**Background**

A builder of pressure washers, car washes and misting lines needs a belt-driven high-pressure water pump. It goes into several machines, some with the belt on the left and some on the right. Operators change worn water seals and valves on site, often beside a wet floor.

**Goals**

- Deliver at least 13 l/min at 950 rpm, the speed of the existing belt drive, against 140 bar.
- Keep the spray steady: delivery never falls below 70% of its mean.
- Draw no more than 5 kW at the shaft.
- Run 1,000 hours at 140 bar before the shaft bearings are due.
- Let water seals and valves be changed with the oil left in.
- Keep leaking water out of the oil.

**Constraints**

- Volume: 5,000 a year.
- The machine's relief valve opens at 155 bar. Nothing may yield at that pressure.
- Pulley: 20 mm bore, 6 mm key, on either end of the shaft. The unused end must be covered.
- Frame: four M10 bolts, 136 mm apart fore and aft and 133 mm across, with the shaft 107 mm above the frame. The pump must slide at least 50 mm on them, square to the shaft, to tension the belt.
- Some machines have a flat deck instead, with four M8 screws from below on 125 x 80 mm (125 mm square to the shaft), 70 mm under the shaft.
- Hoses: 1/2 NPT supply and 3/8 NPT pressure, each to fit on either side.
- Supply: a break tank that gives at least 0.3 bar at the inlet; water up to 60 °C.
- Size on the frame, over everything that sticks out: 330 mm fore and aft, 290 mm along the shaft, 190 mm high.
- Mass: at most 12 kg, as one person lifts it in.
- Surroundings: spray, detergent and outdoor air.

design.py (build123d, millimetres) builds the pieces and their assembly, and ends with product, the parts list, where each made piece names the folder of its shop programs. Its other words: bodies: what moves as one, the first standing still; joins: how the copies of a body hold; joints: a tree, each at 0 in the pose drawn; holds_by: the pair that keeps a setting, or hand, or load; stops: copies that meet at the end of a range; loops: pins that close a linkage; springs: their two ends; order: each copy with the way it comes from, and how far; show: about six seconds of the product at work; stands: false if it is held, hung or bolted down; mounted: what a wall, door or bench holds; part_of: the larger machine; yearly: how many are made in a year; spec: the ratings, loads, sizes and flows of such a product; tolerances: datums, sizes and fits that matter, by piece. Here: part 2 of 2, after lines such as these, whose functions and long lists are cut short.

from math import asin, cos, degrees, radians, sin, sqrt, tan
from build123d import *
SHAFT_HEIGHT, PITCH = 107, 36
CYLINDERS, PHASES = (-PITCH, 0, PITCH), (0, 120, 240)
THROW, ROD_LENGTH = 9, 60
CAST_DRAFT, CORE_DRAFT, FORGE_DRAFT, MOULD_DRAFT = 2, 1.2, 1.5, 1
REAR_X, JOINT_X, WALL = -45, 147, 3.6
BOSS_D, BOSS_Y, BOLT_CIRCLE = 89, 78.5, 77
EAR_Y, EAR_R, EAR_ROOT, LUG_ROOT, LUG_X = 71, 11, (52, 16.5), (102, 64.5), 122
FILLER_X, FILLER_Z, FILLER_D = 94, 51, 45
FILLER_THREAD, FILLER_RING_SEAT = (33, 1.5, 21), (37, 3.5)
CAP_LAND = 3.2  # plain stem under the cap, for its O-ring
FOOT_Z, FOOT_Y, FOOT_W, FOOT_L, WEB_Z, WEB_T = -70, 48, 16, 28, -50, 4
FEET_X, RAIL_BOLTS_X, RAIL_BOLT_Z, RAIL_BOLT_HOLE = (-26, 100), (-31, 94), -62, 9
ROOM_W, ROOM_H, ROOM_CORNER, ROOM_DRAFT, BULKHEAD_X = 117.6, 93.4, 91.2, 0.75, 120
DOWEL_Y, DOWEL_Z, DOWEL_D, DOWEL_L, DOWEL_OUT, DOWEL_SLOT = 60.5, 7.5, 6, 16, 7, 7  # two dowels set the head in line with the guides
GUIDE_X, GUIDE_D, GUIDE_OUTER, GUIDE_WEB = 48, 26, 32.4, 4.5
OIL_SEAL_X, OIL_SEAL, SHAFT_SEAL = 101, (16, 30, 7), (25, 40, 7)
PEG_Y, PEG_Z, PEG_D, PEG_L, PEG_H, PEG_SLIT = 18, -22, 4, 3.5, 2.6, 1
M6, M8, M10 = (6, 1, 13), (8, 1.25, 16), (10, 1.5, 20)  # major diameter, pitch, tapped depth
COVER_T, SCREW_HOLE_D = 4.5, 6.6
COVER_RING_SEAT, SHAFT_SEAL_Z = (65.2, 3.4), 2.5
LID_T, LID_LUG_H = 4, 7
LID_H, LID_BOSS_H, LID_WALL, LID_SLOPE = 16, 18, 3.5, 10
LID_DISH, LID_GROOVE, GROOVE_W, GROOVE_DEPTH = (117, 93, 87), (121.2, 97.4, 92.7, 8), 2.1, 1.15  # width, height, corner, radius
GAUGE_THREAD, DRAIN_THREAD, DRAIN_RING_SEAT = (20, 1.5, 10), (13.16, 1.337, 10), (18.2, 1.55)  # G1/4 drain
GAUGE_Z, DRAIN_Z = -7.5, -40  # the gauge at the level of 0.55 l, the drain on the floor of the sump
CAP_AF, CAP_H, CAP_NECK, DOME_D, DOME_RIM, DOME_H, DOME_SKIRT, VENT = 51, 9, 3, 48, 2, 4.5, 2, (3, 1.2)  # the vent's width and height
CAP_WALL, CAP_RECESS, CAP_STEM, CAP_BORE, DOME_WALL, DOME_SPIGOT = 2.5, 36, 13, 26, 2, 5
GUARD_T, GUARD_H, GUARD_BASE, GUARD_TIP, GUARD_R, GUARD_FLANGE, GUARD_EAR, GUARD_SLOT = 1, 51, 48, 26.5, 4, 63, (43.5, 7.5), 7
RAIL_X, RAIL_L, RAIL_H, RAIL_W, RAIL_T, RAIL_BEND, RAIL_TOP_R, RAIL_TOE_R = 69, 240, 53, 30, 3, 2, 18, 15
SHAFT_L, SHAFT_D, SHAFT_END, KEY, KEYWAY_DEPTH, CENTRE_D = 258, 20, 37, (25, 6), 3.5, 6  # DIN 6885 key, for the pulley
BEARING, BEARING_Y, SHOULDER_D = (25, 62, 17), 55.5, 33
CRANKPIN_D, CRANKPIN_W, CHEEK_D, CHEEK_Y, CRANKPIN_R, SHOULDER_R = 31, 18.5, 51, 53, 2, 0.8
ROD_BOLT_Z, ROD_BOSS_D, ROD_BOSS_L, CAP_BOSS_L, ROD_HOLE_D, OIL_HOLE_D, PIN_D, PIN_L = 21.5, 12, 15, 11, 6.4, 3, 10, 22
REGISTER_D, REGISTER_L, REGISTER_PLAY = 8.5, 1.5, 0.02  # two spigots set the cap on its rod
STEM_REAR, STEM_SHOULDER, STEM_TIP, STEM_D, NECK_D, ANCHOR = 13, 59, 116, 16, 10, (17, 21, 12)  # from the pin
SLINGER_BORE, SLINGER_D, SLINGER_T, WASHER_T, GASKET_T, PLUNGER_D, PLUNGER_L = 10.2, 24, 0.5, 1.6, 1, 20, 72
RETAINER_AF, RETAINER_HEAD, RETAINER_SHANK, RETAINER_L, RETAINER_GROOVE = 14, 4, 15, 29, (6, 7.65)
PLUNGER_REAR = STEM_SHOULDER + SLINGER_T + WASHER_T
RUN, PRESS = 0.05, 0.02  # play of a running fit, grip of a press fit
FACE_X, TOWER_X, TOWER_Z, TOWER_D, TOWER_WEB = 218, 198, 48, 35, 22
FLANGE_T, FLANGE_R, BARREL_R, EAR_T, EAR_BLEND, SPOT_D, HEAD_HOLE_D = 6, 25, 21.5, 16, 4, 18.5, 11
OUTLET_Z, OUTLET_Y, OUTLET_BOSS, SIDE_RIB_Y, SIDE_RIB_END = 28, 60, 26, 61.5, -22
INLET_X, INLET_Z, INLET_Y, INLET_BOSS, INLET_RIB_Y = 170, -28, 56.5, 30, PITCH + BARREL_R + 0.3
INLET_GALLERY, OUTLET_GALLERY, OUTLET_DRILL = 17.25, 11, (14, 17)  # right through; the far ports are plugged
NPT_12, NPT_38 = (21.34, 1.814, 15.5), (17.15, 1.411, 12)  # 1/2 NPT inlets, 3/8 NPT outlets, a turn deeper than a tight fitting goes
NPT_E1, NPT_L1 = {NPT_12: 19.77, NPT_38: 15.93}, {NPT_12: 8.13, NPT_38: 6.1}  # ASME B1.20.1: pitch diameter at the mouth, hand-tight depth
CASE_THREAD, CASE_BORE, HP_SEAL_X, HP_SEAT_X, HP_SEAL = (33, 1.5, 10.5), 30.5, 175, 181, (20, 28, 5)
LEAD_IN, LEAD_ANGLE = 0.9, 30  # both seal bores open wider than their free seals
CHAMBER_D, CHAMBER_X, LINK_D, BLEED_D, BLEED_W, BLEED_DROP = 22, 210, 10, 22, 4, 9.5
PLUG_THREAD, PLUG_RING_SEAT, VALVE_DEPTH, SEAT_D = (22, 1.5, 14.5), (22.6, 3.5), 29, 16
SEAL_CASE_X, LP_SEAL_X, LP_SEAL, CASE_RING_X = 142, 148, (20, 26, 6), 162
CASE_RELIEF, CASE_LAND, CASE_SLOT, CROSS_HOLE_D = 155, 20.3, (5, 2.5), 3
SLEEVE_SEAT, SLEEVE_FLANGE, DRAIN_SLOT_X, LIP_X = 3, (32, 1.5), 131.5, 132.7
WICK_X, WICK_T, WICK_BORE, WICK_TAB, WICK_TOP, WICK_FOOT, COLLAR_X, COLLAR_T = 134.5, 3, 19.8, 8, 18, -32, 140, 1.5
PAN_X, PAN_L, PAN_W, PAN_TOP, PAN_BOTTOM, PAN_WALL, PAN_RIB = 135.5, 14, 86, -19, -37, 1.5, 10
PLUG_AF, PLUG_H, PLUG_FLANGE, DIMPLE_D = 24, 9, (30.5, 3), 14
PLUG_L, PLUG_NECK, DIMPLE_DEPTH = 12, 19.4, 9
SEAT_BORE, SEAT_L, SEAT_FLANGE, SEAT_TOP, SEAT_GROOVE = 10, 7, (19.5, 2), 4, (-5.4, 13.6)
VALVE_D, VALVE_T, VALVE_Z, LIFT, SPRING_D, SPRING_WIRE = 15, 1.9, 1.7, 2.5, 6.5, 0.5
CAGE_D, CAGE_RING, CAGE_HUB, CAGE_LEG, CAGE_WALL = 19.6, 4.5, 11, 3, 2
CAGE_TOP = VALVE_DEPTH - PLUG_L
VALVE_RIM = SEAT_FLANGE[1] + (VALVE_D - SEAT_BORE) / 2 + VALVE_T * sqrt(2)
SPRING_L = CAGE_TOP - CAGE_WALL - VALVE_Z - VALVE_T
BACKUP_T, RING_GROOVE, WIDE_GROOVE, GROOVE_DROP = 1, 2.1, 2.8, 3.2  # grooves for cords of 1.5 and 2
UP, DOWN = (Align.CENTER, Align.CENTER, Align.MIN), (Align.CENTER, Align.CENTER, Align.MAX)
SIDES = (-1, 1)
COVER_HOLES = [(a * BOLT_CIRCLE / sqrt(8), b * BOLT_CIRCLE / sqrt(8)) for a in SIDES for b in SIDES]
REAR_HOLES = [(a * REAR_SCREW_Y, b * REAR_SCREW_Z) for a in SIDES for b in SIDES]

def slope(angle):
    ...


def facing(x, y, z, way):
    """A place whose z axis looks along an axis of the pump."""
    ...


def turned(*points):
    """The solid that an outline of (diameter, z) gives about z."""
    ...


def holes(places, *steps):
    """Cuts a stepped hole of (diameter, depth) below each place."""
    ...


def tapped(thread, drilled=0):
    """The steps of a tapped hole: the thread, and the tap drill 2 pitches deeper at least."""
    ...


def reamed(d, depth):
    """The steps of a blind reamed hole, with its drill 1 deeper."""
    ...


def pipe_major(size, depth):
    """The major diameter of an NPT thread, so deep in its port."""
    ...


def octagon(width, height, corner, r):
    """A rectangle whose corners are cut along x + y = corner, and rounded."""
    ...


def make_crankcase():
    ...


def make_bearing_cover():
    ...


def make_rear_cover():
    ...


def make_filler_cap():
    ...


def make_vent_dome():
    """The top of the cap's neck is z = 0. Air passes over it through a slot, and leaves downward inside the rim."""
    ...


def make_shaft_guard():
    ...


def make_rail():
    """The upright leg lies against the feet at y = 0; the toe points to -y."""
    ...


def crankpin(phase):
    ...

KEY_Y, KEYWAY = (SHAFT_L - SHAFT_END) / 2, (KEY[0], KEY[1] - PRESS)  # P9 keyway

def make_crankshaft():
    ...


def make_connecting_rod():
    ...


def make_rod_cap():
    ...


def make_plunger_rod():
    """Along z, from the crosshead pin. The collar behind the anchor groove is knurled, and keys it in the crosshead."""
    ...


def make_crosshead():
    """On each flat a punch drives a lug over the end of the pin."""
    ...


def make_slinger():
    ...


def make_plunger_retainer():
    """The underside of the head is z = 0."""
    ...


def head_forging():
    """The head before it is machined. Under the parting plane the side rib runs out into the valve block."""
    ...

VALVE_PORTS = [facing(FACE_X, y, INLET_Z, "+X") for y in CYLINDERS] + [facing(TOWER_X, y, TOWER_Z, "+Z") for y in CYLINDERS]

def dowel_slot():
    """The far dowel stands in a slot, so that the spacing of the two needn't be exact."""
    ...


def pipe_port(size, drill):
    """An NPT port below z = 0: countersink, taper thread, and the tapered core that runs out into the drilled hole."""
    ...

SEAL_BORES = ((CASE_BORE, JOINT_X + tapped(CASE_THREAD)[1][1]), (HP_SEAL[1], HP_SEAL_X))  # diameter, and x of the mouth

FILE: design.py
def make_head():
    with BuildPart() as head:
        add(head_forging())
        with Locations((JOINT_X, 0, TOWER_Z)):
            Box(FACE_X - JOINT_X, 2 * SHAFT_L, SHAFT_L, align=(Align.MIN, Align.CENTER, Align.MAX), mode=Mode.INTERSECT)
        holes([facing(JOINT_X, y, 0, "-X") for y in CYLINDERS], *tapped(CASE_THREAD),
              (CASE_BORE, HP_SEAL_X - JOINT_X), (HP_SEAL[1], HP_SEAT_X - JOINT_X), (CHAMBER_D, CHAMBER_X - JOINT_X))
        for d, x in SEAL_BORES:
            with Locations(*[facing(x, y, 0, "+X") for y in CYLINDERS]):
                Cone((d + LEAD_IN) / 2, d / 2, LEAD_IN / 2 / slope(LEAD_ANGLE), align=UP, mode=Mode.SUBTRACT)
        holes([facing(JOINT_X, -DOWEL_Y, DOWEL_Z, "-X")], *reamed(DOWEL_D + PRESS, DOWEL_OUT + 1))
        extrude(dowel_slot(), amount=DOWEL_OUT + 1, mode=Mode.SUBTRACT)
        holes([facing(INLET_X - BLEED_W / 2, y, -BLEED_DROP, "-X") for y in CYLINDERS], (BLEED_D, BLEED_W))  # cools the seals from the inlet
        holes(VALVE_PORTS, PLUG_RING_SEAT, tapped(PLUG_THREAD)[0], (PLUG_THREAD[0] - PLUG_THREAD[1], VALVE_DEPTH))
        holes(VALVE_PORTS[:3], (SEAT_D, FACE_X - INLET_X))
        holes(VALVE_PORTS[3:], (SEAT_D, TOWER_Z), (LINK_D, TOWER_Z - INLET_Z))
        for side, way in zip(SIDES, ("-Y", "+Y")):
            inlet, outlet = facing(INLET_X, side * INLET_Y, INLET_Z, way), facing(TOWER_X, side * OUTLET_Y, OUTLET_Z, way)
            add([inlet * pipe_port(NPT_12, INLET_GALLERY), outlet * pipe_port(NPT_38, OUTLET_DRILL[0])], mode=Mode.SUBTRACT)
            holes([inlet], (INLET_GALLERY, INLET_Y))
            holes([outlet], OUTLET_DRILL, (OUTLET_GALLERY, OUTLET_Y))
            holes([facing(INLET_X, side * EAR_Y, INLET_Z, way)], (INLET_BOSS + 1, EAR_Y - INLET_Y))
            holes([facing(TOWER_X, side * (OUTLET_Y + 3), OUTLET_Z, way)], (OUTLET_BOSS + 1, 3))
            holes([facing(JOINT_X + EAR_T + 3, side * EAR_Y, 0, "+X")], (SPOT_D, 3), (HEAD_HOLE_D, EAR_T + 3))
    return head.part


def plug_crown():
    """Hexagon and flange, as forged."""
    d, t = PLUG_FLANGE
    with BuildPart() as crown:
        with BuildSketch(Plane.XY.offset(t)) as hexagon:
            RegularPolygon(PLUG_AF / 2, 6, major_radius=False)
            fillet(hexagon.vertices(), 1.5)
        extrude(amount=PLUG_H - t, taper=FORGE_DRAFT)
        add(turned((0, 0), (PLUG_AF + 6, 0), (PLUG_AF + 6, PLUG_H - 2), (PLUG_AF - 1, PLUG_H), (0, PLUG_H)), mode=Mode.INTERSECT)
        add(turned((0, t), (d - 1, t), (d, t - 0.5), (d - 0.2, 0), (0, 0)))
    return crown.part


def plug_dimple():
    with BuildPart() as dimple:
        with Locations((0, 0, PLUG_H)):
            Cone(DIMPLE_D / 2 - DIMPLE_DEPTH * slope(8), DIMPLE_D / 2, DIMPLE_DEPTH, align=DOWN)
        fillet(dimple.edges().sort_by(Axis.Z)[0], 5.5)
    return dimple.part


def make_valve_plug():
    """The underside of the flange is z = 0."""
    d = PLUG_THREAD[0]
    with BuildPart() as plug:
        add(plug_crown())
        add(turned((0, 0), (PLUG_NECK, 0), (PLUG_NECK, -WIDE_GROOVE), (d, -WIDE_GROOVE), (d, 1 - PLUG_L), (d - 2, -PLUG_L), (0, -PLUG_L)))
        add(plug_dimple(), mode=Mode.SUBTRACT)
    return plug.part


def make_valve_seat():
    """The underside of the flange, which lies on the step in the head, is z = 0 for seat, valve and cage."""
    spigot, (start, root), (flange, t) = SEAT_D - RUN, SEAT_GROOVE, SEAT_FLANGE
    end = start + RING_GROOVE + BACKUP_T
    return turned((SEAT_BORE, -SEAT_L), (spigot - 1, -SEAT_L), (spigot, 0.5 - SEAT_L), (spigot, start),
                  (root, start), (root, end), (spigot, end), (spigot, 0), (flange, 0), (flange, t),
                  (SEAT_D, t), (SEAT_D, SEAT_TOP - 0.4), (SEAT_D - 0.8, SEAT_TOP), (SEAT_BORE + 2 * (SEAT_TOP - t), SEAT_TOP), (SEAT_BORE, t))


def valve_form(inset, reach):
    """The room above the valve's 45 degree dish, out to the radius reach: over its outside, or with inset over its inside."""
    corner = (SEAT_BORE / 2 - SEAT_FLANGE[1] + VALVE_Z - inset * slope(22.5), VALVE_Z + inset)
    with BuildPart() as form:
        with BuildSketch(Plane.XZ) as section:
            rim = corner[1] + reach - corner[0]
            Polygon((0, corner[1]), corner, (reach, rim), (reach, 20), (0, 20), align=None)
            fillet(section.vertices().sort_by_distance(corner)[0], 2 + VALVE_T - inset)
        revolve(axis=Axis.Z)
    return form.part


def make_valve():
    with BuildPart() as valve:
        add(valve_form(0, VALVE_D / 2))
        add(valve_form(VALVE_T, VALVE_D / 2), mode=Mode.SUBTRACT)
    return valve.part


def make_valve_spring():
    return ring(SPRING_D - 2 * SPRING_WIRE, SPRING_D, SPRING_L)


CAGE_INSIDE = [(SEAT_D - 0.1, SEAT_FLANGE[1]), (SEAT_D - 0.1, CAGE_RING), (VALVE_D + 0.35, VALVE_RIM + LIFT), (CAGE_HUB, VALVE_RIM + LIFT),
               (CAGE_HUB - 0.6, CAGE_TOP - CAGE_WALL - 1.5), (CAGE_HUB - 3, CAGE_TOP - CAGE_WALL),
               (4, CAGE_TOP - CAGE_WALL), (3.6, VALVE_Z + VALVE_T + LIFT), (0, VALVE_Z + VALVE_T + LIFT)]


def make_valve_cage():
    """A ring on the seat, four legs that guide the valve, with ledges that stop its rim so that it can't cock, and a post in the spring."""
    with BuildPart() as cage:
        add(turned(*CAGE_INSIDE, (0, CAGE_TOP), (CAGE_HUB, CAGE_TOP), (CAGE_D - 0.6, 11), (CAGE_D, SEAT_FLANGE[1])))
        with BuildSketch(Plane.XY.offset(CAGE_RING)):
            Circle(CAGE_D)
            Circle(CAGE_HUB / 2 - 0.5, mode=Mode.SUBTRACT)
            with PolarLocations(0, 2, angular_range=180):
                Rectangle(3 * CAGE_D, CAGE_LEG, mode=Mode.SUBTRACT)
        extrude(amount=CAGE_TOP, taper=-MOULD_DRAFT, mode=Mode.SUBTRACT)
    return cage.part


def make_seal_case():
    """Along z, measured like the head's x."""
    d, body, root = CASE_THREAD[0], CASE_BORE - RUN, CASE_BORE - GROOVE_DROP
    with BuildPart() as case:
        add(turned((LP_SEAL[1] + 1, SEAL_CASE_X), (d - 2, SEAL_CASE_X), (d, SEAL_CASE_X + 1), (d, CASE_RELIEF),
                   (d - 3, CASE_RELIEF), (d - 3, CASE_RELIEF + 3), (body, CASE_RELIEF + 3),
                   (body, CASE_RING_X), (root, CASE_RING_X), (root, CASE_RING_X + WIDE_GROOVE), (body, CASE_RING_X + WIDE_GROOVE),
                   (body, INLET_X - BLEED_W / 2), (root, INLET_X - BLEED_W / 2), (root, INLET_X + BLEED_W / 2),
                   (body, INLET_X + BLEED_W / 2), (body, HP_SEAL_X - 0.2), (body - 0.4, HP_SEAL_X),
                   (CASE_LAND, HP_SEAL_X), (CASE_LAND, HP_SEAL_X - 2), (CHAMBER_D, HP_SEAL_X - 3),
                   (CHAMBER_D, LP_SEAL_X + LP_SEAL[2]), (LP_SEAL[1], LP_SEAL_X + LP_SEAL[2]), (LP_SEAL[1], SEAL_CASE_X + 1)))
        holes([facing(d / 2, 0, INLET_X, "+X")], (CROSS_HOLE_D, d))
        with Locations((0, 0, SEAL_CASE_X)):  # slots for the socket that drives it
            Box(2 * d, CASE_SLOT[0], 2 * CASE_SLOT[1], mode=Mode.SUBTRACT)
    return case.part


def make_seal_retainer():
    """The rear half, along z, measured like the case's x: it keeps the oil seal in and carries the wick."""
    rear, d, bore = OIL_SEAL_X + OIL_SEAL[2], OIL_SEAL[1] + 0.1, LP_SEAL[1]
    seat, (flange, t) = BULKHEAD_X - SLEEVE_SEAT, SLEEVE_FLANGE
    with BuildPart() as sleeve:
        add(turned((bore + 0.6, rear), (d - 1.2, rear), (d - 1, seat - 1.5), (d, seat), (d, BULKHEAD_X), (flange, BULKHEAD_X), (flange, BULKHEAD_X + t), (d, BULKHEAD_X + t),
                   (d - 0.5, COLLAR_X), (bore + 0.2, COLLAR_X), (bore, WICK_X), (CHAMBER_D, WICK_X), (CHAMBER_D, LIP_X), (bore, LIP_X), (bore, DRAIN_SLOT_X)))
        with BuildSketch(Plane.XY.offset(DRAIN_SLOT_X)):  # for the wick's tabs; what the slinger throws off runs out here into the pan
            Rectangle(2 * d, WICK_TAB)
        extrude(amount=COLLAR_X - DRAIN_SLOT_X, taper=-MOULD_DRAFT, mode=Mode.SUBTRACT)
    return sleeve.part


def make_seal_collar():
    """The front half of the seal retainer: it shuts the wick in and keeps the low pressure seal in its case."""
    d, rear = LP_SEAL[1] - 0.2, WICK_X + WICK_T
    return turned((CHAMBER_D, rear), (d - 0.1, rear), (d, COLLAR_X), (OIL_SEAL[1] - 0.5, COLLAR_X), (OIL_SEAL[1] - 0.5, COLLAR_X + COLLAR_T),
                  (d, COLLAR_X + COLLAR_T), (d - 0.3, LP_SEAL_X - 0.2), (CHAMBER_D - 0.5, LP_SEAL_X - 0.2))


def wick_outline():
    with BuildSketch() as outline:
        Circle(LP_SEAL[1] / 2)
        with Locations((-(WICK_TOP + WICK_FOOT) / 2, 0)):
            RectangleRounded(WICK_TOP - WICK_FOOT, WICK_TAB, 1)
    return outline.sketch


def make_wick():
    with BuildPart() as wick:
        extrude(wick_outline(), amount=WICK_T)
        holes([Pos(Z=WICK_T)], (WICK_BORE, WICK_T))
    return wick.part


def pan_room():
    with BuildPart() as room:
        with BuildSketch(Plane.XY.offset(PAN_TOP)):
            with Locations((PAN_X, 0)):
                RectangleRounded(PAN_L - 2 * PAN_WALL, PAN_W - 2 * PAN_WALL, 2.5)
        extrude(amount=PAN_BOTTOM + PAN_WALL - PAN_TOP, taper=MOULD_DRAFT)
        fillet(room.faces().sort_by(Axis.Z)[0].edges(), 1.5)
    return room.part

def make_oil_pan():
    """Two slit pegs spring into the case with about 30 N, and a rib behind each bears on it. The pan comes off forward and down, with the head on."""
    root, tip = PAN_X - PAN_L / 2 + 1 - BULKHEAD_X, PEG_D / 2 - 0.6
    with BuildPart() as peg:
        Cylinder((PEG_D + 0.1) / 2, PEG_L, align=DOWN)
        with BuildSketch(Plane.YZ):  # flats, and a lead-in of 30 degrees
            Trapezoid(2 * (tip + PEG_L * slope(30)), PEG_L, 60, rotation=180, align=(Align.CENTER, Align.MIN))
        extrude(amount=PEG_H / 2, both=True, mode=Mode.INTERSECT)
        Box(PEG_D, PEG_SLIT, PEG_L, align=DOWN, mode=Mode.SUBTRACT)
        Cylinder(PEG_D / 2 + 0.5, root, align=UP)
    with BuildPart() as pan:
        for way, height in ((-1, PEG_Z - PAN_BOTTOM), (1, PAN_TOP - PEG_Z)):
            with BuildSketch(Plane((PAN_X, 0, PEG_Z), x_dir=(1, 0, 0), z_dir=(0, 0, way))):
                RectangleRounded(PAN_L, PAN_W, 4)
            extrude(amount=height, taper=MOULD_DRAFT)
        fillet(pan.faces().sort_by(Axis.Z)[0].edges(), 3)
        with BuildSketch(Plane.XY.offset(PEG_Z).reverse()):
            with Locations(*[(BULKHEAD_X + root / 2, side * PEG_Y) for side in SIDES]):
                Rectangle(root, PAN_WALL + 0.3)
        extrude(amount=PAN_RIB, taper=MOULD_DRAFT)
        with Locations(*[facing(BULKHEAD_X, side * PEG_Y, PEG_Z, "+X") for side in SIDES]):
            add(peg.part)
        add(pan_room(), mode=Mode.SUBTRACT)
    return pan.part


# ---------------------------------------------------------------- bought parts
def ring(bore, outside, height):
    with BuildPart() as part:
        Cylinder(outside / 2, height, align=UP)
        Cylinder(bore / 2, height, align=UP, mode=Mode.SUBTRACT)
    return part.part


def make_inner_ring():
    with BuildPart() as part:
        add(ring(BEARING[0], 36.6, BEARING[2]))
        fillet(part.edges().filter_by(GeomType.CIRCLE).group_by(SortBy.RADIUS)[0], 1)
    return part.part


def make_dowel():
    with BuildPart() as pin:
        Cylinder(DOWEL_D / 2, DOWEL_L, align=UP)
        chamfer(pin.edges().filter_by(GeomType.CIRCLE), 0.5)
    return pin.part


def make_o_ring(bore, cord):
    with BuildPart() as part:
        Torus((bore + cord) / 2, cord / 2)
    return part.part


def make_lid_ring():
    path = octagon(*LID_GROOVE).wire()
    with BuildPart() as part:
        with BuildSketch(Plane(path @ 0, z_dir=path % 0)):
            Circle(0.75)
        sweep(path=path)
    return part.part

def make_lip_seal(bore, outside, width):
    """Its open side, with the lip, looks to +z."""
    room = outside - bore
    return turned(*[(bore + a * room, b * width) for a, b in ((0.2, 0), (0.93, 0), (1, 0.1), (1, 0.9), (0.93, 1),
            (0.74, 1), (0.72, 0.28), (0.36, 0.28), (0.4, 0.9), (0.2, 0.95), (0, 0.75), (0, 0.68), (0.2, 0.28))])


def make_cup_seal(bore, outside, height):
    """A U-cup; its lips look to +z, and are drawn as they stand free."""
    room = outside - bore
    return turned(*[(bore + a * room, b * height) for a, b in ((0.5, 0.55), (0.3, 1), (0.12, 1), (-0.08, 0.85),
            (-0.06, 0.7), (0.05, 0.4), (0.05, 0), (0.95, 0), (0.95, 0.4), (1.06, 0.7), (1.08, 0.85), (0.88, 1), (0.7, 1))])


def hexagon_head(af, height):
    with BuildPart() as part:
        with BuildSketch():
            RegularPolygon(af / 2, 6, major_radius=False)
        extrude(amount=height)
        add(turned((0, 0), (1.2 * af, 0), (1.2 * af, height - 0.075 * af), (0.95 * af, height), (0, height)), mode=Mode.INTERSECT)
    return part.part


def shank(d, length):
    return turned((0, 0), (d, 0), (d, 0.6 - length), (d - 1.2, -length), (0, -length))


def make_hex_screw(d, length, af, height):
    with BuildPart() as screw:
        add([hexagon_head(af, height), shank(d, length)])
    return screw.part


def make_socket_screw(d, length, head, key):
    with BuildPart() as screw:
        add([turned((0, 0), (head, 0), (head, 0.9 * d), (head - 0.2 * d, d), (0, d)), shank(d, length)])
        with BuildSketch(Plane.XY.offset(d)):
            RegularPolygon(key / 2, 6, major_radius=False)
        extrude(amount=-0.55 * d, mode=Mode.SUBTRACT)
    return screw.part


def make_cover_screw(length, washer=1.5, height=4.5):
    """M6 hexagon screw with a cross recess and a captive spring washer, whose underside is z = 0."""
    with BuildPart() as screw:
        add([ring(5, 11.5, washer), Pos(Z=washer) * make_hex_screw(M6[0], length, 10, height)])
        for turn in (0, 90):
            with BuildSketch(Plane.XZ.rotated((0, 0, turn))):
                Polygon((-3.3, washer + height), (-1, washer + 1), (1, washer + 1), (3.3, washer + height), align=None)
            extrude(amount=0.6, both=True, mode=Mode.SUBTRACT)
    return screw.part


def make_nut():
    with BuildPart() as nut:
        add(hexagon_head(13, 6.8))
        holes([Pos(Z=6.8)], (M8[0], 6.8))
    return nut.part


def make_split_ring(bore, outside, height):
    """A spring lock washer or a backup ring, with a slanting split."""
    with BuildPart() as washer:
        add(ring(bore, outside, height))
        with Locations(Location((outside / 2, 0, height / 2), (30, 0, 0))):
            Box(outside / 2, 0.5, 4 * height, mode=Mode.SUBTRACT)
    return washer.part


def make_key():
    with BuildPart() as key:
        with BuildSketch():
            SlotOverall(*KEY)
        extrude(amount=KEY[1])
        chamfer(key.faces().sort_by(Axis.Z)[0].edges() + key.faces().sort_by(Axis.Z)[-1].edges(), 0.3)
    return key.part


def made_up(size):
    """How deep a pipe plug stands in its port: two turns past hand tight."""
    return NPT_L1[size] + 2 * size[1]


def pipe_end(size, proud):
    """A plug's taper thread; z = 0 is the face of its port."""
    depth = made_up(size)
    return turned((0, proud), (pipe_major(size, -proud), proud), (pipe_major(size, depth - 1), 1 - depth), (pipe_major(size, depth) - 2, -depth), (0, -depth))


def make_inlet_plug(proud=2.5):
    with BuildPart() as plug:
        add([pipe_end(NPT_12, proud), Pos(Z=proud) * hexagon_head(24, 8)])
    return plug.part


def make_outlet_plug(proud=1.5):
    with BuildPart() as plug:
        add(pipe_end(NPT_38, proud))
        with BuildSketch(Plane.XY.offset(proud)):
            RegularPolygon(4, 6, major_radius=False)
        extrude(amount=-5, mode=Mode.SUBTRACT)
    return plug.part


def make_sight_gauge():
    with BuildPart() as gauge:
        add(make_hex_screw(GAUGE_THREAD[0], 10, 26, 6.5))
        holes([facing(0, 0, -10, "-Z")], (14, 13.5))
    return gauge.part


# ---------------------------------------------------------------- where the pieces sit
PUMP = Pos(Z=SHAFT_HEIGHT)
SWINGS = [degrees(asin(crankpin(phase)[1] / ROD_LENGTH)) for phase in PHASES]
PINS_X = [crankpin(phase)[0] + ROD_LENGTH * cos(radians(swing)) for phase, swing in zip(PHASES, SWINGS)]
RODS = [PUMP * Location((crankpin(phase)[0], y, crankpin(phase)[1]), (0, swing, 0)) for y, phase, swing in zip(CYLINDERS, PHASES, SWINGS)]
ROD_BOLTS = [rod * facing(-CAP_BOSS_L, 0, side * ROD_BOLT_Z, "-X") for rod in RODS for side in SIDES]
PLUNGERS = [PUMP * facing(x, y, 0, "+X") for x, y in zip(PINS_X, CYLINDERS)]
RETAINERS = [place * Pos(Z=PLUNGER_REAR + PLUNGER_L + GASKET_T) for place in PLUNGERS]
BORES = [PUMP * facing(0, y, 0, "+X") for y in CYLINDERS]
PLUGS = [PUMP * port * Rot(Z=turn) for port, turn in zip(VALVE_PORTS, (22, 35, 35, 22, 20, 48))]
SEATS = [PUMP * port * Pos(Z=-VALVE_DEPTH) for port in VALVE_PORTS]
COVERS = [PUMP * facing(0, -BOSS_Y, 0, "-Y"), PUMP * facing(0, BOSS_Y, 0, "+Y")]
BEARINGS = [cover * Pos(Z=BEARING_Y - BOSS_Y) for cover in COVERS]
COVER_SCREWS = [cover * Pos(x, y, COVER_T + GUARD_T * (cover is COVERS[0] and x == y)) * Rot(Z=15) for cover in COVERS for x, y in COVER_HOLES]
LID = PUMP * Location(Plane((REAR_X, 0, 0), x_dir=(0, -1, 0), z_dir=(-1, 0, 0)))
FILLER = PUMP * Pos(FILLER_X, 0, FILLER_Z) * Rot(Z=42)
HEAD_SCREWS = [PUMP * facing(JOINT_X + EAR_T, side * EAR_Y, 0, "+X") for side in SIDES]
RAIL_NUTS = [PUMP * facing(x, -FOOT_Y - RAIL_T, RAIL_BOLT_Z, "-Y") for x in RAIL_BOLTS_X]


def copies(part, places, z=0):
    return [place * Pos(Z=z) * part for place in places]


if __name__ == "__main__":
    assembly = Compound(children=[
        PUMP * make_crankcase(),  # Crankcase-1
        *copies(make_rail(), [Pos(RAIL_X, -FOOT_Y), Pos(RAIL_X, FOOT_Y) * Rot(Z=180)]),  # Rail
        *copies(make_hex_screw(8, 115, 13, 5.3), [PUMP * facing(x, FOOT_Y + RAIL_T, RAIL_BOLT_Z, "+Y") for x in RAIL_BOLTS_X]),  # Rail bolt
        *copies(make_split_ring(8.1, 14.8, 2), RAIL_NUTS),  # Rail lock washer
        *copies(make_nut(), RAIL_NUTS, 2),  # Rail nut
        PUMP * make_crankshaft(),  # Crankshaft-1
        PUMP * Pos(0, KEY_Y, SHAFT_D / 2 - KEYWAY_DEPTH) * Rot(Z=90) * make_key(),  # Key-1
        *copies(make_inner_ring(), BEARINGS),  # Bearing inner ring
        *copies(ring(37.1, BEARING[1], BEARING[2]), BEARINGS),  # Bearing outer ring
        *copies(make_bearing_cover(), COVERS),  # Bearing cover
        *copies(make_o_ring(61.5, 2), COVERS, -COVER_RING_SEAT[1] / 2),  # Cover O-ring
        *copies(make_lip_seal(*SHAFT_SEAL), [cover * facing(0, 0, SHAFT_SEAL_Z, "-Z") for cover in COVERS]),  # Shaft seal
        *copies(make_cover_screw(16), COVER_SCREWS),  # Cover screw
        COVERS[0] * Pos(Z=COVER_T) * Rot(Z=45) * make_shaft_guard(),  # Shaft guard-1
        LID * make_rear_cover(),  # Rear cover-1
        LID * Pos(Z=GROOVE_DEPTH / 2) * make_lid_ring(),  # Rear O-ring-1
        *copies(make_cover_screw(20), [LID * Pos(*at) for at in REAR_HOLES], LID_LUG_H),  # Rear screw
        LID * Pos(0, GAUGE_Z, LID_BOSS_H) * ring(GAUGE_THREAD[0], 26, 1.5),  # Gauge gasket-1
        LID * Pos(0, GAUGE_Z, LID_BOSS_H + 1.25) * make_sight_gauge(),  # Sight gauge-1
        LID * Pos(0, DRAIN_Z, LID_BOSS_H - DRAIN_RING_SEAT[1] / 2) * make_o_ring(13.5, 2),  # Drain O-ring-1
        LID * Pos(0, DRAIN_Z, LID_BOSS_H) * make_hex_screw(DRAIN_THREAD[0], 9, 21, 6),  # Drain plug-1
        FILLER * make_filler_cap(),  # Filler cap-1
        FILLER * Pos(Z=CAP_H + CAP_NECK) * make_vent_dome(),  # Vent dome-1
        FILLER * Pos(Z=-FILLER_RING_SEAT[1] / 2) * make_o_ring(32.5, 2.5),  # Filler O-ring-1
        *copies(make_connecting_rod(), RODS),  # Connecting rod
        *copies(make_rod_cap(), RODS),  # Rod cap
        *copies(make_split_ring(6.1, 9.9, 1.6), ROD_BOLTS),  # Rod lock washer
        *copies(make_socket_screw(6, 25, 10, 5), ROD_BOLTS, 1.6),  # Rod screw
        *copies(make_crosshead(), PLUNGERS),  # Crosshead
        *copies(shank(PIN_D, PIN_L), [place * facing(0, PIN_L / 2, 0, "+Y") for place in PLUNGERS]),  # Crosshead pin
        *copies(make_plunger_rod(), PLUNGERS),  # Plunger rod
        *copies(make_lip_seal(*OIL_SEAL), [bore * facing(0, 0, OIL_SEAL_X + OIL_SEAL[2], "-Z") for bore in BORES]),  # Rod oil seal
        *copies(make_slinger(), PLUNGERS, STEM_SHOULDER),  # Slinger
        *copies(ring(10.5, 18, WASHER_T), PLUNGERS, STEM_SHOULDER + SLINGER_T),  # Plunger washer
        *copies(ring(NECK_D + RUN, PLUNGER_D, PLUNGER_L), PLUNGERS, PLUNGER_REAR),  # Plunger
        *copies(ring(10.2, 14, GASKET_T), RETAINERS, -GASKET_T),  # Copper gasket
        *copies(make_plunger_retainer(), RETAINERS),  # Plunger retainer
        *copies(make_o_ring(7.5, 1.5), RETAINERS, -RETAINER_GROOVE[0] - RING_GROOVE / 2),  # Retainer O-ring
        *copies(make_split_ring(RETAINER_GROOVE[1], NECK_D, BACKUP_T), RETAINERS, -RETAINER_GROOVE[0] - RING_GROOVE - BACKUP_T),  # Retainer backup ring
        *copies(make_seal_retainer(), BORES),  # Seal retainer
        *copies(make_wick(), BORES, WICK_X),  # Wick
        *copies(make_seal_collar(), BORES),  # Seal collar
        PUMP * make_oil_pan(),  # Oil pan-1
        *copies(make_dowel(), [PUMP * facing(JOINT_X + DOWEL_OUT, side * DOWEL_Y, DOWEL_Z, "-X") for side in SIDES]),  # Head dowel
        PUMP * make_head(),  # Head-1
        *copies(make_split_ring(10.2, 18.1, 2.2), HEAD_SCREWS),  # Head lock washer
        *copies(make_socket_screw(10, 35, 16, 8), HEAD_SCREWS, 2.2),  # Head screw
        *copies(make_seal_case(), BORES),  # Seal case
        *copies(make_o_ring(27, 2), BORES, CASE_RING_X + WIDE_GROOVE / 2),  # Seal case O-ring
        *copies(make_lip_seal(*LP_SEAL), BORES, LP_SEAL_X),  # Low pressure seal
        *copies(make_cup_seal(*HP_SEAL), BORES, HP_SEAL_X),  # High pressure seal
        *copies(make_valve_seat(), SEATS),  # Valve seat
        *copies(make_o_ring(13.5, 1.5), SEATS, SEAT_GROOVE[0] + BACKUP_T + RING_GROOVE / 2),  # Seat O-ring
        *copies(make_split_ring(SEAT_GROOVE[1], SEAT_D, BACKUP_T), SEATS, SEAT_GROOVE[0]),  # Seat backup ring
        *copies(make_valve(), SEATS),  # Valve
        *copies(make_valve_spring(), SEATS, VALVE_Z + VALVE_T),  # Valve spring
        *copies(make_valve_cage(), [seat * Rot(Z=45) for seat in SEATS]),  # Valve cage
        *copies(make_valve_plug(), PLUGS),  # Valve plug
        *copies(make_o_ring(19, 2), PLUGS, -WIDE_GROOVE / 2),  # Plug O-ring
        PUMP * facing(INLET_X, INLET_Y, INLET_Z, "+Y") * make_inlet_plug(),  # Inlet plug-1
        PUMP * facing(TOWER_X, OUTLET_Y, OUTLET_Z, "+Y") * make_outlet_plug(),  # Outlet plug-1
    ])


def made(name, material, finish, **more):
    return {name: {"folder": name.lower().replace(" ", "_"), "material": material, "finish": finish, **more}}


def bought(name, what, material, finish, **more):
    return {name: {"bought": what, "material": material, "finish": finish, **more}}


def o_ring(name, size):
    return bought(name, f"O-ring {size}, NBR", "rubber NBR", "black rubber")


def spot(place, z=0):
    return list((place * Pos(Z=z)).position)


def way(place, sign=1):
    return list(place.z_axis.direction * sign)


def thread(male, size, start, end, place=Pos()):
    taper = {"taper": "1:16"} if size in NPT_E1 else {}
    return {"male": male, "d": size[0], "pitch": size[1], **taper, "from": spot(place, start), "to": spot(place, end)}


def named(name, numbers):
    return [f"{name}-{n}" for n in numbers]


def put(names, direction, travel, **more):
    return {"put": [names] if isinstance(names, str) else names, "from": direction, "travel": travel, **more}


def lifts(step):
    """The valves during that sixth of a turn: the inlets of the plungers that draw are open, and the outlets of those that deliver."""
    drawing = [sin(radians(phase - 60 * step + 30)) < 0 for phase in PHASES]
    return {f"valve {n}": LIFT * is_open for n, is_open in zip(SIX, drawing + [not d for d in drawing])}


TWO, THREE, FOUR, SIX = (1, 2), (1, 2, 3), (1, 2, 3, 4), (1, 2, 3, 4, 5, 6)
FRONT, REAR, NEAR, FAR, ABOVE = [1, 0, 0], [-1, 0, 0], [0, -1, 0], [0, 1, 0], [0, 0, 1]
PAINT = "#939598 paint"
PLUNGER_SET = ("Crosshead", "Crosshead pin", "Plunger rod", "Slinger", "Plunger washer", "Plunger",
               "Copper gasket", "Plunger retainer", "Retainer O-ring", "Retainer backup ring")
PUSHED_ON = {f"{name}-{n}": [CHEEK_D / 2 + 1.5 - crankpin(phase)[0], 0, 0] for n, phase in zip(THREE, PHASES) for name in ("Connecting rod", *PLUNGER_SET[:3])}

product = {
    "name": "Triplex plunger pump",
    "yearly": 5000,
    "pieces": {
        **made("Crankcase", "aluminium A380", PAINT, threads=[thread(False, FILLER_THREAD, -FILLER_RING_SEAT[1], -CAP_STEM, Pos(FILLER_X, 0, FILLER_Z))]),
        **made("Bearing cover", "aluminium A380", PAINT),
        **made("Rear cover", "aluminium A380", PAINT),
        **made("Filler cap", "ABS", "#707276 plastic", threads=[thread(True, FILLER_THREAD, -CAP_LAND, -CAP_STEM)]),
        **made("Vent dome", "ABS", "#707276 plastic"),
        **made("Shaft guard", "steel DC01", "chrome"),
        **made("Rail", "steel DC01", "zinc steel"),
        **made("Crankshaft", "alloy steel 42CrMo4", "bright steel"),
        **made("Connecting rod", "aluminium A380", "aluminium"),
        **made("Rod cap", "aluminium A380", "aluminium"),
        **made("Crosshead", "zinc", "zinc", set=True),
        **made("Plunger rod", "steel C45", "chrome", threads=[thread(False, M6, STEM_TIP, STEM_TIP - M6[2])]),
        **made("Slinger", "stainless steel 304", "stainless steel"),
        **made("Plunger retainer", "stainless steel 304", "stainless steel", threads=[thread(True, M6, -RETAINER_SHANK - 2, -RETAINER_L)]),
        **made("Seal retainer", "acetal (POM)", "white plastic"),
        **made("Seal collar", "acetal (POM)", "white plastic"),
        **made("Valve cage", "acetal (POM)", "white plastic"),
        **made("Wick", "felt", "white felt"),
        **made("Oil pan", "PP", "#c8c8c8 plastic"),
        **made("Head", "bronze CW307G", "chrome", threads=[*[thread(False, PLUG_THREAD, -PLUG_RING_SEAT[1], -PLUG_THREAD[2], port) for port in VALVE_PORTS],
                                                          *[thread(False, CASE_THREAD, 0, CASE_THREAD[2], facing(JOINT_X, y, 0, "+X")) for y in CYLINDERS],
                                                          thread(False, NPT_12, 0, -NPT_12[2], facing(INLET_X, INLET_Y, INLET_Z, "+Y")),
                                                          thread(False, NPT_38, 0, -NPT_38[2], facing(TOWER_X, OUTLET_Y, OUTLET_Z, "+Y"))]),

        **made("Seal case", "brass C360", "brass", threads=[thread(True, CASE_THREAD, SEAL_CASE_X, CASE_RELIEF)]),
        **made("Valve plug", "brass CW617N", "chrome", threads=[thread(True, PLUG_THREAD, -WIDE_GROOVE, -PLUG_L)]),
        **made("Valve seat", "stainless steel 304", "stainless steel"),
        **made("Valve", "stainless steel 304", "stainless steel"),
        **made("Valve spring", "stainless steel 304", "stainless steel"),
        "Bearing inner ring": {"bought": "BEARING 6305"},
        "Bearing outer ring": {"bought": "BEARING 6305"},
        "Rail nut": {"bought": "ISO4032 M8"},
        "Rod screw": {"bought": "ISO4762 M6x25"},
        "Head screw": {"bought": "ISO4762 M10x35", "finish": "chrome"},
        **bought("Rail bolt", "hexagon bolt M8 x 115, class 8.8, zinc plated, DIN 931", "steel, class 8.8", "zinc steel", threads=[thread(True, M8, -93, -115)]),
        **bought("Rail lock washer", "spring lock washer M8, DIN 127 B, 8.1 x 14.8 x 2", "zinc steel", "zinc steel"),
        **bought("Head lock washer", "spring lock washer M10, DIN 127 B, 10.2 x 18.1 x 2.2", "zinc steel", "zinc steel"),
        **bought("Rod lock washer", "spring lock washer M6, DIN 7980, square section, 6.1 x 9.9 x 1.6", "zinc steel", "zinc steel"),
        **bought("Cover screw", "hexagon screw M6 x 16 with cross recess and captive spring lock washer",
                 "steel, class 8.8", "zinc steel", threads=[thread(True, M6, 0, -14.5)]),
        **bought("Rear screw", "hexagon screw M6 x 20 with cross recess and captive spring lock washer",
                 "steel, class 8.8", "zinc steel", threads=[thread(True, M6, 0, -18.5)]),
        **bought("Key", "parallel key DIN6885 A 6 x 6 x 25, steel C45", "steel C45", "bright steel"),
        **bought("Crosshead pin", "hardened dowel pin 10 m6 x 22, steel, ISO 8734", "hardened steel", "bright steel"),
        **bought("Head dowel", "hardened dowel pin 6 m6 x 16, steel, ISO 8734", "hardened steel", "bright steel"),
        **bought("Plunger", "ceramic plunger 20 x 72, ground alumina", "ceramic", "white", grams=65),
        **bought("Plunger washer", "small washer ISO 7092 M10, 10.5 x 18 x 1.6, stainless", "stainless steel 304", "stainless steel"),
        **bought("Copper gasket", "flat sealing ring DIN 7603 10 x 14 x 1, copper, for M10", "copper", "copper"),
        **bought("Shaft seal", "rotary shaft seal 25 x 40 x 7, type A, nbr", "rubber NBR", "black rubber"),
        **bought("Rod oil seal", "oil seal 16 x 30 x 7, type A, nbr", "rubber NBR", "black rubber"),
        **bought("Low pressure seal", "lip seal 20 x 26 x 6, NBR with stainless spring", "rubber NBR", "black rubber"),
        **bought("High pressure seal", "U-cup plunger seal 20 x 28 x 5, fabric-reinforced NBR, 250 bar", "rubber NBR", "black rubber"),
        **bought("Seat backup ring", "split backup ring 13.6 x 16 x 1, PTFE", "PTFE", "white plastic", flexible=True),
        **bought("Retainer backup ring", "split backup ring 7.65 x 10 x 1, PTFE", "PTFE", "white plastic", flexible=True),
        **o_ring("Cover O-ring", "61.5 x 2"), **o_ring("Rear O-ring", "125 x 1.5"), **o_ring("Drain O-ring", "13.5 x 2"), **o_ring("Filler O-ring", "32.5 x 2.5"),

        **o_ring("Retainer O-ring", "7.5 x 1.5"), **o_ring("Seal case O-ring", "27 x 2"), **o_ring("Seat O-ring", "13.5 x 1.5"), **o_ring("Plug O-ring", "19 x 2"),
        **bought("Gauge gasket", "flat gasket 20 x 26 x 1.5, NBR", "rubber NBR", "black rubber"),
        **bought("Sight gauge", "oil sight gauge M20 x 1.5, clear polyamide", "PA6", "clear", threads=[thread(True, GAUGE_THREAD, 0, -10)]),
        **bought("Drain plug", "hexagon drain plug G1/4, plated steel", "steel", "chrome", threads=[thread(True, DRAIN_THREAD, 0, -9)]),
        # Both pipe plugs go in with PTFE tape
        **bought("Inlet plug", "hexagon pipe plug 1/2 NPT, brass", "brass", "chrome", threads=[thread(True, NPT_12, 0, -made_up(NPT_12))]),
        **bought("Outlet plug", "socket pipe plug 3/8 NPT, brass", "brass", "chrome", threads=[thread(True, NPT_38, 0, -made_up(NPT_38))]),
    },
    "bodies": {
        "frame": ["Crankcase-1"],
        "crank": ["Crankshaft-1", "Key-1", *named("Bearing inner ring", TWO)],
        **{f"rod {n}": [f"Connecting rod-{n}", f"Rod cap-{n}", *named("Rod screw", (2 * n - 1, 2 * n)), *named("Rod lock washer", (2 * n - 1, 2 * n))] for n in THREE},
        **{f"plunger {n}": [f"{name}-{n}" for name in PLUNGER_SET] for n in THREE},
        **{f"valve {n}": [f"Valve-{n}"] for n in SIX},
    },
    "joins": [
        ["Key-1", "Crankshaft-1", "press"], ["Vent dome-1", "Filler cap-1", "weld"],
        *[[f"Bearing inner ring-{n}", "Crankshaft-1", "press"] for n in TWO],
        *[[f"Bearing outer ring-{n}", "Crankcase-1", "glue"] for n in TWO],  # retaining compound
        *[[f"{name}-{n}", f"Bearing cover-{n}", "press"] for name in ("Shaft seal", "Cover O-ring") for n in TWO],  # the O-ring is stretched over the spigot
        *[[f"Crosshead-{n}", f"Plunger rod-{n}", "overmould"] for n in THREE],  # the zinc is cast round the rod's groove
        *[[f"Crosshead pin-{n}", f"Crosshead-{n}", how] for n in THREE for how in ("press", "stake")],
        *[[f"Plunger retainer-{n}", f"Plunger rod-{n}", "glue"] for n in THREE],  # thread locker
        *[[f"Rod oil seal-{n}", "Crankcase-1", "press"] for n in THREE],
        *[[f"Head dowel-{n}", "Crankcase-1", "press"] for n in TWO], ["Oil pan-1", "Crankcase-1", "press"],
        # These light fits hold while the pump is built; then head, seal cases and plugs shut the pieces in.
        *[[f"Seal retainer-{n}", "Crankcase-1", "press"] for n in THREE],
        *[[f"Valve cage-{n}", f"Valve seat-{n}", "press"] for n in SIX],
    ],
    "joints": [
        {"name": "crank", "type": "hinge", "on": "frame", "moves": "crank", "at": spot(PUMP), "axis": FAR},
        *[{"name": f"rod {n}", "type": "hinge", "on": "crank", "moves": f"rod {n}", "at": spot(rod), "axis": FAR} for n, rod in zip(THREE, RODS)],
        *[{"name": f"plunger {n}", "type": "slide", "on": "frame", "moves": f"plunger {n}", "at": spot(place), "axis": FRONT,
           "range": [ROD_LENGTH - THROW - x, ROD_LENGTH + THROW - x]} for n, place, x in zip(THREE, PLUNGERS, PINS_X)],
        *[{"name": f"valve {n}", "type": "slide", "on": "frame", "moves": f"valve {n}", "at": spot(seat), "axis": way(seat), "range": [0, LIFT], "holds_by": "load"}
          for n, seat in zip(SIX, SEATS)],
    ],
    "loops": [{"between": [f"rod {n}", f"plunger {n}"], "at": spot(place), "axis": FAR} for n, place in zip(THREE, PLUNGERS)],
    "stops": [{"joint": f"valve {n}", "at": at, "between": [f"Valve-{n}", f"{name}-{n}"]} for n in SIX for at, name in ((0, "Valve seat"), (LIFT, "Valve cage"))],
    "springs": [{"copy": f"Valve spring-{n}", "from": [f"valve {n}", spot(seat, VALVE_Z + VALVE_T)], "to": ["frame", spot(seat, CAGE_TOP - CAGE_WALL)]}
                for n, seat in zip(SIX, SEATS)],
    "order": [
        {"put": ["Crankcase-1"]},
        *[step for n in THREE for step in (
            {"group": f"rod {n}", "steps": [{"put": [f"Plunger rod-{n}"]}, put(f"Crosshead-{n}", REAR, 20),
                                            put(f"Connecting rod-{n}", REAR, 25), put(f"Crosshead pin-{n}", FAR, 30)]},
            put(f"@rod {n}", REAR, 240))],
        put("Crankshaft-1", FAR, 220, aside=PUSHED_ON),
        *[put([f"Bearing inner ring-{n}", f"Bearing outer ring-{n}"], way(cover), 80) for n, cover in zip(TWO, COVERS)],
        *[step for n, bolt in zip(THREE, ROD_BOLTS[::2]) for step in (
            put(f"Rod cap-{n}", way(bolt), 65), put(named("Rod lock washer", (2 * n - 1, 2 * n)), way(bolt), 50),
            put(named("Rod screw", (2 * n - 1, 2 * n)), way(bolt), 65))],
        *[step for n, cover in zip(TWO, COVERS) for step in (
            {"group": f"cover {n}", "steps": [{"put": [f"Bearing cover-{n}"]}, put(f"Shaft seal-{n}", way(cover, -1), 15), put(f"Cover O-ring-{n}", way(cover, -1), 10)]},
            put(f"@cover {n}", way(cover), 60))],
        put("Shaft guard-1", NEAR, 55), put(named("Cover screw", FOUR), NEAR, 25), put(named("Cover screw", (5, 6, 7, 8)), FAR, 25), put("Key-1", ABOVE, 10),
        {"group": "rear cover", "steps": [{"put": ["Rear cover-1"]}, put("Rear O-ring-1", FRONT, 10),
                                          put(["Gauge gasket-1", "Drain O-ring-1"], REAR, 10), put(["Sight gauge-1", "Drain plug-1"], REAR, 15)]},
        put("@rear cover", REAR, 20), put(named("Rear screw", FOUR), REAR, 25),
        *[put(named(name, THREE), FRONT, 90) for name in ("Rod oil seal", "Slinger", "Plunger washer", "Plunger")],
        *[step for n in THREE for step in (
            {"group": f"retainer {n}", "steps": [{"put": [f"Plunger retainer-{n}"]},
                    *[put(f"{name}-{n}", REAR, 32) for name in ("Copper gasket", "Retainer O-ring", "Retainer backup ring")]]},
            put(f"@retainer {n}", FRONT, 35))],
        *[put(named(name, THREE), FRONT, 105) for name in ("Seal retainer", "Wick", "Seal collar")],
        put(named("Head dowel", TWO), FRONT, 20),
        *[{"group": f"seal case {n}", "steps": [{"put": [f"Seal case-{n}"]}, put(f"Seal case O-ring-{n}", FRONT, 20), put(f"Low pressure seal-{n}", REAR, 20)]}
          for n in THREE],
        *[step for n, seat in zip(SIX, SEATS) for step in (
            {"group": f"valve {n}", "steps": [{"put": [f"Valve seat-{n}"]}, *[put(f"{name}-{n}", way(seat, -1), 10) for name in ("Seat O-ring", "Seat backup ring")],
                                              *[put(f"{name}-{n}", way(seat), 20) for name in ("Valve", "Valve spring", "Valve cage")]]},
            {"group": f"plug {n}", "steps": [{"put": [f"Valve plug-{n}"]}, put(f"Plug O-ring-{n}", way(seat, -1), 15)]})],
        {"group": "head", "steps": [{"put": ["Head-1"]}, put(named("High pressure seal", THREE), REAR, 40), *[put(f"@seal case {n}", REAR, 35) for n in THREE],
                                    *[put(f"@{name} {n}", way(seat), 40) for n, seat in zip(SIX, SEATS) for name in ("valve", "plug")],
                                    put(["Inlet plug-1", "Outlet plug-1"], FAR, 20)]},
        put("@head", FRONT, 75), put(named("Head lock washer", TWO), FRONT, 60), put(named("Head screw", TWO), FRONT, 80),
        {"put": ["Oil pan-1"], "path": [[PEG_L + 0.5, 0, 0], [0, 0, -60]]},
        put("Rail-1", NEAR, 40), put("Rail-2", FAR, 40), put(named("Rail bolt", TWO), FAR, 120),
        put(named("Rail lock washer", TWO), NEAR, 20), put(named("Rail nut", TWO), NEAR, 20),
        {"group": "cap", "steps": [{"put": ["Filler cap-1"]}, put("Vent dome-1", ABOVE, 10), put("Filler O-ring-1", [0, 0, -1], 20)]},
        put("@cap", ABOVE, 25),
    ],
    "show": [{"move": {"crank": 60 * step, **lifts(step)}, "seconds": 0.35, "steady": True} for step in range(1, 19)],
    "tolerances": {
        "Crankcase": {"datums": [[JOINT_X, EAR_Y + 8, 0], *[[JOINT_X - 3, side * DOWEL_Y, DOWEL_Z] for side in SIDES]],
                      "features": [*[{"at": [0, side * (BEARING_Y + 10), 0], "d": BEARING[1], "size": "H7"} for side in SIDES],
                                   *[{"at": [GUIDE_X + 20, y, 0], "d": GUIDE_D, "size": "H7", "position": 0.05} for y in CYLINDERS]]},
        "Head": {"datums": [[JOINT_X, EAR_Y + 8, 0], [JOINT_X + 3, -DOWEL_Y, DOWEL_Z]],
                 "features": [{"at": [HP_SEAL_X - 8, y, 0], "d": CASE_BORE, "size": "H7", "position": 0.05} for y in CYLINDERS]},
        "Rod cap": {"features": [{"at": [REGISTER_L / 2, (REGISTER_D - REGISTER_PLAY) / 2, side * ROD_BOLT_Z], "size": "h7"} for side in SIDES]},
    },
    "stands": False,
    "mounted": ["Rail-1", "Rail-2"],
    "part_of": "pressure washer",
    "spec": {
        "size": [298, SHAFT_L, 174], "grams": 10300, "rpm": 950,
        "mates": [["Head-1", "1/2 NPT"], ["Head-1", "3/8 NPT"], ["Crankcase-1", "M8"]],
        "loads": [{"joint": "crank", "newton_metres": 45}, {"in": "Head-1", "bar": 155}],
        "flows": [{"of": "water", "bar": 155, "in": spot(PUMP * Pos(INLET_X, 4 - INLET_Y, INLET_Z)), "out": spot(PUMP * Pos(TOWER_X, 4 - OUTLET_Y, OUTLET_Z)),
                   "open": {f"valve {n}": LIFT for n in SIX}, "shut": {f"valve {n}": 0 for n in SIX}, "bore": 8}],
    },
}
